To: design team
Subject: kick-off, hand-operated gear puller

Garages, farm workshops and repair fitters need a tool to draw press-fitted gears, bearings and pulleys off shafts without damage. Their complaint about pullers is that the grip slips or must be held by hand while the pull comes on. Ours should be set by one person, hold its setting and centre itself.

**Targets**
- Pull: 45 kN, with no more than 300 N by hand at the end of a 400 mm spanner.
- Work: parts 30 to 180 mm across. Often only two opposite sides are free, through openings 25 mm wide.
- Gap behind the part: 12 mm, on parts over 50 mm across.
- Reach from the head to the gripping faces: at least 125 mm over the whole range.
- Pulling travel: at least 110 mm without resetting.
- Centring: the gripping faces stand at equal distances from the pulling axis within 1 mm.
- Length, closed for storage: 350 mm at most, to lie in a tool tray.
- Mass: 4 kg at most, since it is often held up with one hand.

**It must fit**
- The 27 mm sockets and spanners that fitters carry.
- Shaft ends with ordinary 60 degree centre holes, about 5 mm wide at the mouth.

**Use**
Oil, grit and damp service vans. Users will tap the rear end with a hammer to shock a part loose. A worn or damaged gripping piece should be replaceable in an ordinary workshop.

**Business**
We expect 4,000 a year, sold as a middle-priced trade tool. We are a hand-tool maker with sawing, pressing, welding, turning, milling and assembly in house. Around us are the usual suppliers of castings, forgings, cut plate, springs, mouldings, standard fasteners, heat treatment, plating and painting.

---

**What the pull does to the tool**

1. **Rate it at 53 kN.** The brief asks for 45 kN, but nobody meters a spanner, so I size the load path about 18% higher. With two jaws, each carries 26.5 kN. I allow 102 N m on the screw.

2. **Two jaws.** Only two sides of the work may be free, which rules out three.

3. **Pivot the jaws close to the axis.** Jaws sliding on a crossbar would load it 90 mm out on 180 mm work: 26.5 kN × 90 mm = 2,385 N m, enough to bring a 25 mm square bar to about 900 MPa. Pivots 21.5 mm from the axis cut the moment to 570 N m, about 135 MPa across the middle of a compact 64 mm head. Its cheeks, only 6.5 mm thick in front of the pin holes, have still to be worked out.

4. **Pull with a screw.** A hydraulic ram at 70 MPa needs a 31 mm piston for 53 kN, plus pump, oil and seals. That suits neither the price nor the grit.

**Holding the jaws without a hand**

5. **A sliding cage sets both jaws.** With the hooks shut, the load lies about 13 mm inside each pivot and spreads the jaws: 26.5 kN × 13.2 mm = 350 N m. At the cage, 99 mm along the jaw, that is 3.5 kN a side, which no hand or light spring will hold. Straps that tighten under load would leave the empty jaws loose. So a cam ring surrounds both jaws. Its notch walls push their sloping backs inward; lugs under two rails on each jaw pull them outward.

6. **A fine thread moves the cage.** A T-handle runs on a 1-12 UNF sleeve behind the head. The lead angle is 1.6 degrees, so it locks itself. Four times the lead would be quicker, but at 6.4 degrees it would be near the friction angle of a greased thread. The price is about 38 turns for the full 80.4 mm of travel.

**The load path**

7. **Forcing screw: 5/8-18 UNF, 42CrMo4 at 42 HRC.** At its 14.1 mm root, 53 kN gives 338 MPa and 102 N m gives 184 MPa in shear, about 465 MPa combined; yield is above 1,100. With 152 mm out of the head, it buckles at about 129 kN (Johnson) even if pinned at both ends. A 20 mm screw would raise thread torque from about 67 to 83 N m and widen sleeve and head.

8. **Head: 42CrMo4 at 34 HRC.** A 6 mm nose lengthens the screw thread to 27.5 mm. The jaw slots are 14 mm wide for 13 mm jaws. Their floors step outward at the rear to clear the sleeve's socket.

9. **Pivot pins: 10.9 mm, 42CrMo4 at 45 HRC.** Double shear is 26.5 kN / 187 mm² = 142 MPa. Bending governs: 13.25 kN × 6.75 mm / 127 mm³ = about 700 MPa, with the reaction taken 3 mm inside each cheek. On 180 mm work the line of pull slants about 24 degrees, which raises the pin's load to 29 kN and its bending to about 770 MPa, against a yield near 1,100 at 40 HRC. At 1.5 times the rating that is 1,155, so the pins are to be hardened to 45 HRC, like the jaws.

10. **Jaws: forged 42CrMo4 at 45 HRC.** The hook is 23 mm wide, which leaves the forging its tolerance in the 25 mm openings, and 6 mm deep. A flank square to its seat grips the rim, which would climb a slope. The root has a 2.5 mm radius. A thinner hook would enter smaller gaps, but the root has no stress to spare.

**The cage**

11. **Plates and channels.** The cage carries only the spreading force; its axial share is 3.5 kN × sin 13.5° = 0.8 kN a side. Two 6 mm plates and two 4 mm channels keep the mass down; the stress in them and their welds is yet to be calculated. The jaws slide on the cam ring, so that is 450 HB wear plate; the rest is S355.

12. **Let the rails slant.** The jaw backs lean from about 13 to 47 degrees. A square-edged notch close enough to control the rail would jam, so its outer wall is rounded in front and its lugs are bevelled behind.

**Making 4,000 a year**

- Jaws: drop forged flat, which asks for 3 degrees of draft and 1.5 mm of stock on hook and back. Eye, hook and back are machined; then hardened, zinc plated and baked.
- Head: turned from bar with both threads in one chucking, slotted, cross drilled, hardened and zinc plated.
- Screw: hexagon upset on 14.85 mm rod, thread rolled, flat end and nib turned, hardened and blackened.
- Sleeve: C45 tube, threaded along its whole length, broached and zinc plated.
- Pins: turned, knurled, hardened, zinc plated and baked.
- Rings: laser cut; the cam ring's notches are then milled.
- Braces: cropped from strip and bent twice.
- T-handle: C45, drop forged, turned, threaded and blackened.
- Bought: circlip DIN 471 35 x 1.5.

**Putting it together**

1. Weld rings and braces in a centring jig, with the cam ring preheated. Powder coat, masking the notches and the rear ring's bore and thrust faces.
2. Grease the cage's masked faces, pass the handle's spigot through the rear ring and fit the circlip from inside the cage.
3. Run the sleeve through the handle from the rear.
4. Bring the head in sideways between the braces. Screw it to the sleeve with thread locker, at 60 N m.
5. Feed each jaw, pivot end first, through its notch into the head.
6. Drive the pins in from below to a depth stop.
7. Grease the screw and run it in from the rear.

**Check against the brief**

- **45 kN pull: to be tested.** I estimate 820 MPa at the hook root at 53 kN, and 930 with the load on the tip, against a yield near 1,280. With the load on the tip, that is the thinnest margin in the tool. A hook 20 mm wide and 1 mm thinner would stand at 1,050 and 1,190 MPa, and a proof load of 1.5 times the rating would yield its root. The 23 mm width divides the stress by 1.15; the extra millimetre deepens the section across the root from about 13.9 to 15 mm and divides it by about 1.11. The proof load then brings the root to about 1,230 MPa, but to 1,400 with the load on the tip, which would still yield it locally. A hand's 300 N already pulls about 65 kN, so the root needs a larger radius or a stronger steel, and the hook must pass that proof load before release.
- **300 N on the spanner: to be tested.** At friction 0.12 the thread takes 67 N m and the screw's flat end about 31 N m: 98 N m, or 245 N, at 53 kN.
- **Work 30 to 180 mm: met for width; grip on deep rims to be worked out.** The hooks open from about 12 to 206 mm. Depth of rim matters, though: under a rim 178 mm across and 50 mm deep the hooks catch only about 2.7 mm. Whether that holds the full pull has to be worked out, and the nose hollowed further if not.
- **25 mm openings, two sides: met,** with 23 mm hooks.
- **12 mm gap: met,** about 11 mm at 52 mm across and less on larger parts.
- **125 mm reach: met from the head,** 139 mm from nose to hooks at 180 mm; **missed at the cage for long parts.** Those too wide for the cam ring's 58 mm window meet the cage first; just above that size only about 105 mm is left. Jaws and screw must grow by rather more than the missing 20 mm; the 350 mm length has room. A longer nose stands well off the line of pull for more of its length, so its curve and section have to be worked out first. The model that follows lacks this and the take-up of play asked for under centring, and both hold up its release.
- **110 mm travel: met,** 139 mm with full thread in the head, and 124 mm with the cage right back, where the hexagon meets the handle first.
- **Centring within 1 mm: missed with empty jaws,** which hang several millimetres off through play. A light spring must press each jaw's back against its notch wall, and the cage's 0.5 mm of end play on the handle, which lets the cam ring swing about 1.5 mm to either side, must be taken up too; how far the handle still rocks on the sleeve's thread is to be measured. Where the springs can sit clear of work and screw, and how hard they must press, has to be worked out. Locked on a part: to be tested; it needs a cage welded true within about 0.3 mm.
- **350 mm length: met,** 319 mm.
- **4 kg: met,** 3.3 kg.
- **27 mm sockets and spanners: met,** on a hexagon 27 mm across flats and 15.5 mm long.
- **Centre holes: met for fit; soft shafts to be tested.** A 4.5 mm nib enters the hole with about 0.25 mm to spare all round, and the screw's flat 13 mm end bears on the shaft's face round it: 45 kN / 113 mm² is about 400 MPa, which soft shafts must still be shown to bear. A plain point would bear on a thin ring at the mouth, where its own section is only 5 mm across: 45 kN / 19.6 mm² is about 2,300 MPa, so point and hole would both flatten. The flat end's friction is about the same as such a point's.
- **Holding its setting: met by the 1.6 degree lead angle;** reversing the handle costs about 3 idle turns. Setting by one person is to be tried.
- **Oil, grit and damp: to be tested.** Every piece is coated, but the cage's masked rubbing faces are bare and must be greased. There are no seals, and the screw comes out for cleaning.
- **Hammer taps: to be tested,** on a round stub behind the hexagon.
- **Replaceable jaws: met;** the pins drift out.
- **Middle price: not costed;** pieces and assembly must be priced before release.

Two limits remain. The hook seat is square to the pull only on 67 mm work; larger parts bear on the rim's edge, and the cage keeps them there. Whether the pull dents that edge is open: the pressure must be calculated, and the seat reshaped if it does. And the screw must not be forced once its hexagon meets the sleeve, because the sleeve may yield beside its key socket; it must be made harder.

design.py (build123d, millimetres) builds the pieces and their assembly, and ends with product, the parts list, where each made piece names the folder of its shop programs. Its other words: bodies: what moves as one, the first standing still; joins: how the copies of a body hold; joints: a tree, each at 0 in the pose drawn; after: joints that move first; flexible: thin and springy; stops: copies that meet at the end of a range; couples: gears, screws, belts and cables; followers: pushed along until they touch; order: each copy with the way it comes from, and how far; show: about six seconds of the product at work; stands: false if it is held, hung or bolted down; comes_out: pulls right out; pushed: stays until it is moved on; yearly: how many are made in a year; spec: the ratings, loads, sizes and flows of such a product.

FILE: design.py
"""Two-jaw caged puller, 6 tons. The screw lies along y with its point to -y; y = 0 is the front face of the head."""

import math

from build123d import *


INCH, AXIS_Z = 25.4, 76

# Forcing screw: z rearward from the front face of its hexagon
SCREW_D, SCREW_PITCH, SCREW_L = 5 / 8 * INCH, INCH / 18, 289.4  # 5/8-18 UNF
SHANK_D = 14.85  # the blank that the thread is rolled up from: its pitch diameter, class 2A
THREAD_L = 186
PILOT_D, PILOT_L = 13, 14.4  # its flat end bears on the shaft's face
NIB_D, NIB_L, POINT_D = 4.5, 3.4, 0.6  # 60 degrees, loose in a centre hole 5 mm wide
HEX_AF, HEX_L, HEX_FACE_D, HEX_Y = 27, 15.5, 25.5, 163  # for a 27 mm or 1-1/16 inch socket
NECK_R = 1  # round relief where the shank meets the hexagon
STUB_D, STUB_L, STUB_CHAMFER = 16, 4.5, 1  # takes hammer blows

# Head: z rearward from its front face
HEAD_D, HEAD_L, HEAD_CHAMFER = 64, 23, 1.5
NOSE_D, NOSE_TIP_D, NOSE_L = 25, 22, 6
BOSS_D, BOSS_END, SOCKET_FLOOR = 32.5, 34, 21.5  # takes the sleeve
SLOT_W, SLOT_R = 14, 3.2
SLOT_STEPS = [(10, 20.5), (14, 24.5)]  # x of the floor and z that it runs to: it steps out round the socket
PIVOT_X, PIVOT_Y = 21.5, 12

# Pivot pin: driven in from below until it stands centred in the head, and drifted out to change a jaw
PIN_HOLE, PIN_D, PIN_L, PIN_CHAMFER = 11, 10.9, 45, 0.8
KNURL_D, KNURL_L, KNURL_Z = 11.1, 6, -11  # a band of straight knurl next to the slot, where the cheek is closed all round the hole

# Sleeve: screwed home against the floor of the head's socket, whose short thread is stronger than the sleeve's wall
SLEEVE_D, SLEEVE_PITCH, SLEEVE_L, SLEEVE_CHAMFER = INCH, INCH / 12, 107, 1.5  # 1-12 UNF
SLEEVE_BORE = 17.4  # clears the screw
KEY_AF, KEY_DEPTH = 17.1, 12  # socket in the rear end for a 17 mm hexagon key ISO 2936

# Jaw: x outward and y rearward from its pivot, as it stands when shut
JAW_T, HOOK_W, FLARE_START, FLARE_END, FLARE_R = 13, 23, -102, -165, 56
EYE_R = 10.5  # inside the head
BACK, BACK_ANGLE, BACK_L = 13, 13.5, 112  # the straight back: its distance from the pivot, slope and length
RAIL_W, RAIL_T, RAIL_START, RAIL_END = 19, 4, 13, 111
KNEE, NOSE_INSIDE, NOSE_OUTSIDE = (13.5, -110), (6, -143), (26.5, -149)
KNEE_R, TAIL_R, SHOULDER_R = 85, 12, 6
JAW_DRAFT, JAW_EDGE, RAIL_ROOT = 3, 1.2, 0.8
JAW_STOCK = 1.5  # milled off the forged back and hook, with the flash line

# Hook: x along its seat and y up its flank, from the corner between them
ROOT, UNDERCUT = (-9, -171.5), 7  # the seat is square to the screw on work of 67 mm
HOOK_DEPTH, ROOT_R = 6, 2.5  # the cutter leaves the root round
FLANK_H = 4.5  # square to the seat: it grips the rim of the work, which would climb a slope
CHIN, HEEL = (-5.5, -9.5), (10.5, -11)  # as full as a 12 mm gap allows, for the root to bear the pull
TIP_R, CHIN_R, HEEL_R, THROAT_R = 2, 6, 10, 4

# Cage: two plates whose ends carry two channels
RING_T, RING_R = 6, 3
CAM_Y, REAR_Y = -85, 40.5  # front faces
CAM_H, REAR_H = 42, 28  # half heights
WINDOW = [(35, 13.5), (9, 29)]
LUG_X, LUG_GAP = 41, 14.4
NOTCH_W, NOTCH_L, NOTCH_R = 20.4, 4.2, 0.5
WALL_R = 5  # the notch's outer wall is rounded in front, where the jaw's back runs on it
LUG_LAND, BEVEL_TIP = 1, 0.2  # behind this land the lugs are bevelled at 45 degrees, so that the rail can slant
REAR_BORE = 35.4  # loose on the handle's spigot as cut and welded
BRACE_T, BRACE_R, BRACE_BEND, BRACE_ANGLE = 4, 7.5, 58, 16
BRACE_WEB, BRACE_FLANGE, BRACE_L = 21, 14, 132  # inside, to the corners
BRACE_X, BRACE_Y = 37.5, 45.5  # inside of the web, at its rear end

# T-handle: z rearward from its shoulder
HUB_D, HUB_L = 44, 18
ARM_L, ARM_Z, ARM_T, ARM_ROOT_W, ARM_TIP_W = 87, 10.5, 7, 17, 14
HANDLE_DRAFT, HANDLE_EDGE, HANDLE_BLEND, HANDLE_TURN = 5, 1.5, 2, 57.5
SPIGOT_D, SPIGOT_CHAMFER, SPIGOT_STOCK, END_PLAY = 35, 0.5, 1.5, 0.5
GROOVE_D, GROOVE_W, GROOVE_EDGE = 33, 1.6, 3  # for a circlip DIN 471 35 x 1.5
CLIP_T, CLIP_B, CLIP_LUG, CLIP_LUG_W, CLIP_GAP, CLIP_HOLE = 1.5, 3.9, 5.6, 5, 5, 2.5  # that circlip


def sin(degrees):
    return math.sin(math.radians(degrees))


def cos(degrees):
    return math.cos(math.radians(degrees))


def tan(degrees):
    return math.tan(math.radians(degrees))


THREAD_START = PILOT_L - SCREW_L
THREAD_END = THREAD_START + THREAD_L
GROOVE_Z = -RING_T - END_PLAY
SPIGOT_L = -GROOVE_Z + GROOVE_W + GROOVE_EDGE
HANDLE_Y = REAR_Y + RING_T  # shutting the jaws, the shoulder bears on the rear ring
NOTCH_X = PIVOT_X - WALL_R + (BACK + WALL_R + 0.1 + (PIVOT_Y - CAM_Y - WALL_R) * sin(BACK_ANGLE)) / cos(BACK_ANGLE)  # this wall bears on the jaw's back
BEVEL_X, BEVEL_L = NOTCH_X - NOTCH_L + BEVEL_TIP, NOTCH_W - 2 * NOTCH_R
BACK_PLANE, HOOK_PLANE = Plane.XY.rotated((0, 0, BACK_ANGLE)), Plane(ROOT).rotated((0, 0, -UNDERCUT))


def make_forcing_screw():
    thread, shank, pilot, stub = SCREW_D / 2, SHANK_D / 2, PILOT_D / 2, STUB_D / 2
    face, corner = HEX_FACE_D / 2, HEX_AF / 2 + 3
    drop = (corner - face) * tan(30)
    with BuildPart() as screw:
        with BuildSketch(Plane.XZ):
            Polygon((0, -SCREW_L), (POINT_D / 2, -SCREW_L), (NIB_D / 2, NIB_L - SCREW_L), (pilot, NIB_L - SCREW_L), (pilot, THREAD_START), (thread, THREAD_START + thread - pilot), (thread, THREAD_END),
                    (shank, THREAD_END), (shank, 0), (face, 0), (corner, drop), (corner, HEX_L - drop), (face, HEX_L), (stub, HEX_L), (stub, HEX_L + STUB_L), (0, HEX_L + STUB_L), align=None)
            with Locations((shank + NECK_R, 0)):
                Circle(NECK_R, mode=Mode.SUBTRACT)
        revolve()
        chamfer(screw.edges().group_by(Axis.Z)[-1], STUB_CHAMFER)
        with BuildSketch():
            RegularPolygon(HEX_AF / 2, 6, major_radius=False)
        extrude(amount=SCREW_L + 1, both=True, mode=Mode.INTERSECT)
    return screw.part


def make_head():
    r, c = HEAD_D / 2, HEAD_CHAMFER
    with BuildPart() as head:
        with BuildSketch(Plane.XZ):
            Polygon((SCREW_D / 2, -NOSE_L), (NOSE_TIP_D / 2, -NOSE_L), (NOSE_D / 2, 0), (r - c, 0), (r, c), (r, HEAD_L - c), (r - c, HEAD_L), (BOSS_D / 2, HEAD_L),
                    (BOSS_D / 2, BOSS_END), (SLEEVE_D / 2, BOSS_END), (SLEEVE_D / 2, SOCKET_FLOOR), (SCREW_D / 2, SOCKET_FLOOR), align=None)
        revolve()
        for floor, depth in SLOT_STEPS:
            with BuildSketch(Plane.XY.offset(-NOSE_L)):
                with PolarLocations(floor + r, 2):
                    RectangleRounded(HEAD_D, SLOT_W, SLOT_R)
            extrude(amount=NOSE_L + depth, mode=Mode.SUBTRACT)
        with Locations((PIVOT_X, 0, PIVOT_Y), (-PIVOT_X, 0, PIVOT_Y)):
            Cylinder(PIN_HOLE / 2, HEAD_D, rotation=(90, 0, 0), mode=Mode.SUBTRACT)
    return head.part


def make_sleeve():
    with BuildPart() as sleeve:
        Cylinder(SLEEVE_D / 2, SLEEVE_L, align=(Align.CENTER, Align.CENTER, Align.MIN))
        chamfer(sleeve.edges().filter_by(GeomType.CIRCLE), SLEEVE_CHAMFER)
        Hole(SLEEVE_BORE / 2)
        with BuildSketch(Plane.XY.offset(SLEEVE_L)):
            RegularPolygon(KEY_AF / 2, 6, major_radius=False)
        extrude(amount=-KEY_DEPTH, mode=Mode.SUBTRACT)
    return sleeve.part


def make_pivot_pin():
    with BuildPart() as pin:
        Cylinder(PIN_D / 2, PIN_L)
        with Locations((0, 0, KNURL_Z)):
            Cylinder(KNURL_D / 2, KNURL_L)
        ends = pin.edges().group_by(Axis.Z)
        chamfer(ends[0] + ends[-1], PIN_CHAMFER)
    return pin.part


def jaw_forging():
    """The jaw as it leaves the dies, which part on z = 0."""
    back = BACK + JAW_STOCK
    eye, tail, shoulder = (BACK_PLANE.from_local_coords(p) for p in ((0.5 - EYE_R, EYE_R), (back, EYE_R), (back, -BACK_L)))
    flank, tip, chin, heel = (HOOK_PLANE.from_local_coords(p) for p in ((0, FLANK_H), (-HOOK_DEPTH, JAW_STOCK), CHIN, HEEL))
    with BuildPart() as jaw:
        with BuildSketch() as outline:
            with BuildLine():
                Polyline(shoulder, tail, eye, KNEE)
                inside = ThreePointArc(KNEE, NOSE_INSIDE, flank)
                throat = flank + inside % 1 * (FLANK_H - JAW_STOCK)
                Polyline(flank, throat, tip, chin, heel)
                ThreePointArc(heel, NOSE_OUTSIDE, shoulder)
            make_face()
            for corner, radius in ((KNEE, KNEE_R), (eye, EYE_R), (tail, TAIL_R), (shoulder, SHOULDER_R), (heel, HEEL_R), (chin, CHIN_R), (tip, TIP_R), (throat, THROAT_R)):
                fillet(outline.vertices().sort_by_distance(corner)[0], radius)
        extrude(amount=HOOK_W / 2 + 1)
        draft(jaw.faces().filter_by(Plane.XY, reverse=True), Plane.XY, JAW_DRAFT)
        with BuildSketch(Plane.YZ) as flare:  # the nose widens to the hook
            Polygon((2 * EYE_R, JAW_T / 2), (FLARE_START, JAW_T / 2), (FLARE_END, HOOK_W / 2), (heel.Y - 1, HOOK_W / 2), (heel.Y - 1, HOOK_W), (2 * EYE_R, HOOK_W), align=None)
            fillet(flare.vertices().filter_by(lambda v: heel.Y < v.X < 0), FLARE_R)
        extrude(amount=HEAD_D, both=True, mode=Mode.SUBTRACT)
        fillet(jaw.edges().filter_by(lambda e: e.bounding_box().min.Z > 1).filter_by(Axis.X, reverse=True), JAW_EDGE)
        with BuildPart() as rail:
            with BuildSketch(BACK_PLANE):
                with Locations(((back + BACK - RAIL_T) / 2, -(RAIL_START + RAIL_END) / 2)):
                    SlotOverall(RAIL_END - RAIL_START, RAIL_T + JAW_STOCK, rotation=90)
            extrude(amount=RAIL_W / 2, taper=JAW_DRAFT)
            fillet(rail.edges().group_by(Axis.Z)[-1], JAW_EDGE)
        fillet(jaw.edges().sort_by_distance(BACK_PLANE.from_local_coords((BACK - RAIL_T, -BACK_L / 2, JAW_T / 2)))[0], RAIL_ROOT)
        mirror(about=Plane.XY)
    return jaw.part


def make_jaw():
    with BuildPart() as jaw:
        add(jaw_forging())
        Hole(PIN_HOLE / 2)
        with BuildSketch(HOOK_PLANE):  # seat and flank
            RectangleRounded(2 * HOOK_DEPTH, 2 * FLANK_H, ROOT_R, align=(Align.MAX, Align.MIN))
        extrude(amount=HOOK_W, both=True, mode=Mode.SUBTRACT)
        split(bisect_by=Plane.YZ.rotated((0, 0, BACK_ANGLE)).offset(BACK), keep=Keep.BOTTOM)  # the track for the cam ring
    return jaw.part


def all_round(quarter):
    """The corners of an outline that is symmetric about both axes."""
    half = quarter + [(-x, y) for x, y in reversed(quarter)]
    return half + [(-x, -y) for x, y in half]


def ring_outline(front, height):
    """An octagon whose ends fit into the braces."""
    x, z = BRACE_X + max(BRACE_Y - front - RING_T, 0) * tan(BRACE_ANGLE), BRACE_WEB / 2
    run = (height - z) * tan(BRACE_BEND) / cos(BRACE_ANGLE)
    with BuildSketch() as outline:
        Polygon(*all_round([(x, z), (x - run, height)]), align=None)
        fillet(outline.vertices(), BRACE_R + 0.5)
    return outline.sketch


def cam_ring_blank():
    """The ring as it is cut from the plate."""
    lug = NOTCH_X - NOTCH_L
    with BuildPart() as ring:
        extrude(ring_outline(CAM_Y, CAM_H), RING_T)
        with BuildSketch() as window:
            Polygon(*all_round([(NOTCH_X, NOTCH_W / 2), (lug, NOTCH_W / 2), (lug, LUG_GAP / 2), (LUG_X, LUG_GAP / 2), *WINDOW]), align=None)
            fillet(window.vertices().filter_by(lambda v: abs(v.X) < LUG_X + 1), RING_R)
            fillet(window.vertices().filter_by(lambda v: abs(v.X) > lug - 1), NOTCH_R)
        extrude(amount=RING_T, mode=Mode.SUBTRACT)
    return ring.part


def make_cam_ring():
    bevel = RING_T - LUG_LAND
    with BuildPart() as ring:
        extrude(ring_outline(CAM_Y, CAM_H), RING_T)
        with BuildSketch():
            with PolarLocations(NOTCH_X - NOTCH_R, 2):
                SlotOverall(NOTCH_W, 2 * NOTCH_R, rotation=90)
        extrude(amount=RING_T, mode=Mode.SUBTRACT)
        fillet(ring.edges(Select.LAST).group_by(Axis.Z)[0], WALL_R)
        with BuildSketch(Plane.XY.offset(RING_T)):
            with PolarLocations(BEVEL_X, 2):
                SlotCenterToCenter(BEVEL_L, 2 * (bevel + BEVEL_TIP), rotation=90)
        extrude(amount=-bevel, taper=45, mode=Mode.SUBTRACT)
        add(cam_ring_blank(), mode=Mode.INTERSECT)
    return ring.part


def make_rear_ring():
    with BuildPart() as ring:
        extrude(ring_outline(REAR_Y, REAR_H), RING_T)
        Hole(REAR_BORE / 2)
    return ring.part


def make_brace():
    x, z = -BRACE_FLANGE * sin(BRACE_BEND), BRACE_WEB / 2 + BRACE_FLANGE * cos(BRACE_BEND)
    with BuildPart() as brace:
        with BuildSketch(Plane.XZ):
            with BuildLine():
                FilletPolyline((x, z), (0, BRACE_WEB / 2), (0, -BRACE_WEB / 2), (x, -z), radius=BRACE_R)
                offset(amount=BRACE_T, side=Side.LEFT)
            make_face()
        extrude(amount=BRACE_L)
    return brace.part


def handle_forging():
    """Hub and arms as they leave the dies, which part in the middle of the arms."""
    parting = Plane.XY.offset(ARM_Z)
    with BuildPart() as handle:
        with BuildSketch(parting) as arms:
            Polygon((0, ARM_ROOT_W / 2), (-ARM_L, ARM_TIP_W / 2), (-ARM_L, -ARM_TIP_W / 2), (0, -ARM_ROOT_W / 2), (ARM_L, -ARM_TIP_W / 2), (ARM_L, ARM_TIP_W / 2), align=None)
            fillet(arms.vertices().filter_by(lambda v: abs(v.X) > 1), 2 * HANDLE_EDGE)
        extrude(amount=ARM_T / 2, taper=HANDLE_DRAFT)
        fillet(handle.edges().group_by(Axis.Z)[-1], HANDLE_EDGE)
        with BuildSketch(parting.rotated((0, 0, 90))):
            Circle(HUB_D / 2)
        extrude(amount=ARM_Z + SPIGOT_L + SPIGOT_STOCK, taper=HANDLE_DRAFT)
        fillet(handle.edges(Select.NEW).filter_by(lambda e: e.center().Z > ARM_Z + 0.1), HANDLE_BLEND)
        mirror(about=parting)
        split(bisect_by=Plane.XY.offset(HUB_L), keep=Keep.BOTTOM)
        levels = handle.edges().group_by(Axis.Z)
        fillet(levels[0] + levels[-1], HANDLE_BLEND)
    return handle.part


def make_handle():
    spigot, groove, c = SPIGOT_D / 2, GROOVE_D / 2, SPIGOT_CHAMFER
    with BuildPart() as handle:
        add(handle_forging())
        split(bisect_by=Plane.XY, keep=Keep.TOP)
        with BuildSketch(Plane.XZ):
            Polygon((0, 0), (0, -SPIGOT_L), (spigot - c, -SPIGOT_L), (spigot, c - SPIGOT_L), (spigot, GROOVE_Z - GROOVE_W), (groove, GROOVE_Z - GROOVE_W),
                    (groove, GROOVE_Z), (spigot, GROOVE_Z), (spigot, 0), align=None)
        revolve()
        Hole(SLEEVE_D / 2)
    return handle.part


def make_circlip():
    inner, across = GROOVE_D / 2, (CLIP_GAP + CLIP_LUG_W) / 2
    with BuildPart() as clip:
        with BuildSketch() as flat:
            with Locations((0, 0.2 * CLIP_B)):
                Circle(inner + 0.8 * CLIP_B)
            with Locations((-across, -0.6 * inner), (across, -0.6 * inner)):
                Rectangle(CLIP_LUG_W, inner + CLIP_LUG, align=(Align.CENTER, Align.MAX))
            Circle(inner + CLIP_LUG, mode=Mode.INTERSECT)
            Circle(inner, mode=Mode.SUBTRACT)
            Rectangle(CLIP_GAP, inner + 2 * CLIP_LUG, align=(Align.CENTER, Align.MAX), mode=Mode.SUBTRACT)
            fillet(flat.vertices(), 0.15 * CLIP_B)
            down = math.sqrt((inner + CLIP_LUG - CLIP_HOLE) ** 2 - across**2)
            with Locations((-across, -down), (across, -down)):
                Circle(CLIP_HOLE / 2, mode=Mode.SUBTRACT)
        extrude(amount=CLIP_T)
    return clip.part


def on_axis(y, turn=0):
    """Lays a piece's z along the screw, at y."""
    return Pos(0, y, AXIS_Z) * Rot(-90, 0, 0) * Rot(0, 0, -turn)


if __name__ == "__main__":
    sides = [Pos(0, 0, AXIS_Z), Pos(0, 0, AXIS_Z) * Rot(0, 180, 0)]
    jaw, brace, pin = make_jaw(), make_brace(), make_pivot_pin()
    assembly = Compound(children=[
        on_axis(0) * make_head(),  # Head-1
        on_axis(SOCKET_FLOOR) * make_sleeve(),  # Sleeve-1
        on_axis(HEX_Y) * make_forcing_screw(),  # Forcing screw-1
        *[side * Pos(PIVOT_X, PIVOT_Y) * jaw for side in sides],  # Jaw
        *[Pos(x, PIVOT_Y, AXIS_Z) * pin for x in (PIVOT_X, -PIVOT_X)],  # Pivot pin
        on_axis(CAM_Y) * make_cam_ring(),  # Cam ring-1
        on_axis(REAR_Y) * make_rear_ring(),  # Rear ring-1
        *[side * Pos(BRACE_X, BRACE_Y) * Rot(0, 0, BRACE_ANGLE) * brace for side in sides],  # Brace
        on_axis(HANDLE_Y, HANDLE_TURN) * make_handle(),  # T-handle-1
        on_axis(HANDLE_Y + GROOVE_Z - GROOVE_W, 180) * make_circlip(),  # Circlip-1
    ])

PULL = 53000  # newtons, the rating
CAGE_SHUT = BOSS_END - (HANDLE_Y - SPIGOT_L)  # the spigot meets the boss
CAGE_OPEN = -CAM_Y - RING_T  # the cam ring meets the head
HANDLE_SHUT, HANDLE_OPEN = (360 * travel / SLEEVE_PITCH for travel in (CAGE_SHUT, CAGE_OPEN))
SCREW_IN = 360 * (SOCKET_FLOOR + SLEEVE_L - HEX_Y) / SCREW_PITCH  # the hexagon meets the sleeve
SCREW_OUT = 360 * (SOCKET_FLOOR + SLEEVE_L - HEX_Y + SCREW_L + 2) / SCREW_PITCH  # it leaves the sleeve; once out of the head's thread it only slides
JAW_RANGE = [-2, 34]  # from hook on hook to the wall of the notch, with the cage right back
SEAT = HOOK_PLANE.from_local_coords((-(HOOK_DEPTH + ROOT_R) / 2, 0))  # its middle
CENTRE, REARWARD, FORWARD = [0, 0, AXIS_Z], [0, 1, 0], [0, -1, 0]
CAGE = ["Cam ring-1", "Rear ring-1", "Brace-1", "Brace-2"]


def thread(male, d, pitch, start, end):
    return {"male": male, "d": d, "pitch": pitch, "from": [0, 0, start], "to": [0, 0, end]}


product = {
    "name": "Two-jaw caged gear puller",
    "yearly": 4000,
    "pieces": {
        # The cage's black paint is a powder coat, masked in the notches and round the rear ring's bore
        "Head": {"folder": "head", "material": "alloy steel 42CrMo4", "finish": "zinc steel",
                 "threads": [thread(False, SCREW_D, SCREW_PITCH, -NOSE_L, SOCKET_FLOOR), thread(False, SLEEVE_D, SLEEVE_PITCH, SOCKET_FLOOR, BOSS_END)]},
        "Sleeve": {"folder": "sleeve", "material": "steel C45", "finish": "zinc steel", "threads": [thread(True, SLEEVE_D, SLEEVE_PITCH, 0, SLEEVE_L)]},
        "Forcing screw": {"folder": "forcing_screw", "material": "alloy steel 42CrMo4", "finish": "blackened steel",
                          "threads": [thread(True, SCREW_D, SCREW_PITCH, THREAD_START, THREAD_END)]},
        "Jaw": {"folder": "jaw", "material": "alloy steel 42CrMo4", "finish": "zinc steel"},
        "Pivot pin": {"folder": "pivot_pin", "material": "alloy steel 42CrMo4", "finish": "zinc steel"},
        "Cam ring": {"folder": "cam_ring", "material": "wear steel 450 HB", "finish": "black paint"},
        "Rear ring": {"folder": "rear_ring", "material": "structural steel S355", "finish": "black paint"},
        "Brace": {"folder": "brace", "material": "structural steel S355", "finish": "black paint"},
        "T-handle": {"folder": "t_handle", "material": "steel C45", "finish": "blackened steel", "threads": [thread(False, SLEEVE_D, SLEEVE_PITCH, -SPIGOT_L, HUB_L)]},
        "Circlip": {"bought": "shaft circlip DIN 471 35 x 1.5, groove 33 x 1.6", "material": "spring steel", "finish": "blackened spring steel", "grams": 4.1, "flexible": True},
    },
    "bodies": {"head": ["Head-1"], "screw": ["Forcing screw-1"], "handle": ["T-handle-1", "Circlip-1"], "cage": CAGE, "right jaw": ["Jaw-1"], "left jaw": ["Jaw-2"]},
    "joins": [
        *[[brace, ring, "weld"] for brace in CAGE[2:] for ring in CAGE[:2]],  # MIG, in a centring jig, with the cam ring preheated
        ["Sleeve-1", "Head-1", "glue"],  # tightened to 60 N m with the key; the thread carries the load, and the glue is only a thread locker
        *[[f"Pivot pin-{n}", "Head-1", "press"] for n in (1, 2)],
    ],

    "joints": [
        # The handle runs on the sleeve's thread and carries the cage, which the jaws keep from turning
        {"name": "cage", "type": "slide", "on": "head", "moves": "cage", "at": [0, REAR_Y, AXIS_Z], "axis": REARWARD, "range": [CAGE_SHUT, CAGE_OPEN]},
        {"name": "handle", "type": "hinge", "on": "cage", "moves": "handle", "at": [0, REAR_Y + RING_T / 2, AXIS_Z], "axis": REARWARD, "range": [HANDLE_SHUT, HANDLE_OPEN]},
        {"name": "right jaw", "type": "hinge", "on": "head", "moves": "right jaw", "at": [PIVOT_X, PIVOT_Y, AXIS_Z], "axis": [0, 0, 1], "range": JAW_RANGE},
        {"name": "left jaw", "type": "hinge", "on": "head", "moves": "left jaw", "at": [-PIVOT_X, PIVOT_Y, AXIS_Z], "axis": [0, 0, -1], "range": JAW_RANGE},
        {"name": "screw", "type": "screw", "on": "head", "moves": "screw", "at": CENTRE, "axis": REARWARD, "pitch": SCREW_PITCH, "range": [SCREW_IN, SCREW_OUT],
         "after": {"handle": HANDLE_OPEN * 0.6}, "comes_out": True},
    ],
    "couples": [{"follows": "cage", "drive": "handle", "ratio": SLEEVE_PITCH / 360, "between": ["Sleeve-1", "T-handle-1"]}],

    # The notch's wall shuts a jaw and its lugs open it; between the two the forged rail has about 1 mm of play
    "followers": [{"joint": "right jaw", "between": ["Jaw-1", "Cam ring-1"], "pushed": True}, {"joint": "left jaw", "between": ["Jaw-2", "Cam ring-1"], "pushed": True}],
    "stops": [
        {"joint": "cage", "at": CAGE_SHUT, "between": ["T-handle-1", "Head-1"]},
        {"joint": "cage", "at": CAGE_OPEN, "between": ["Cam ring-1", "Head-1"]},
        {"joint": "screw", "at": SCREW_IN, "between": ["Forcing screw-1", "Sleeve-1"]},  # with the cage in the last 15 mm of its way back, the hexagon meets the handle's hub instead
    ],
    "order": [
        {"put": ["Cam ring-1", "Rear ring-1"]},  # into the welding jig; the cage is powder coated before the handle goes in
        {"put": ["Brace-1"], "from": [1, 0, 0], "travel": 60},
        {"put": ["Brace-2"], "from": [-1, 0, 0], "travel": 60},
        {"put": ["T-handle-1"], "from": REARWARD, "travel": 30},
        {"put": ["Circlip-1"], "from": FORWARD, "travel": 140},
        {"put": ["Sleeve-1"], "from": REARWARD, "travel": 60},
        {"put": ["Head-1"], "path": [[0, -20, 0], [0, 0, 90]]},
        {"put": ["Jaw-1"], "from": [sin(BACK_ANGLE), -cos(BACK_ANGLE), 0], "travel": 130},
        {"put": ["Jaw-2"], "from": [-sin(BACK_ANGLE), -cos(BACK_ANGLE), 0], "travel": 130},
        {"put": ["Pivot pin-1", "Pivot pin-2"], "from": [0, 0, -1], "travel": 70},
        {"put": ["Forcing screw-1"], "from": REARWARD, "travel": 270},
    ],
    "show": [
        {"move": {"handle": HANDLE_OPEN * 0.95, "screw": -2 * SCREW_IN}, "seconds": 2},
        {"move": {"handle": HANDLE_OPEN * 0.5}, "seconds": 1.2},
        {"move": {"screw": SCREW_IN}, "seconds": 1.8},
        {"move": {"handle": 0, "screw": 0}, "seconds": 1.2},
    ],
    "stands": False,
    "spec": {
        "grams": 3250,
        "work": [{"drive": "handle", "by": "hand", "out": "right jaw", "travel": 30}],
        "loads": [{"joint": "screw", "newton_metres": 102},
                  *[{"on": jaw, "newtons": PULL / 2, "way": FORWARD, "at": [side * (PIVOT_X + SEAT.X), PIVOT_Y + SEAT.Y, AXIS_Z]} for jaw, side in (("Jaw-1", 1), ("Jaw-2", -1))]],
    },
}
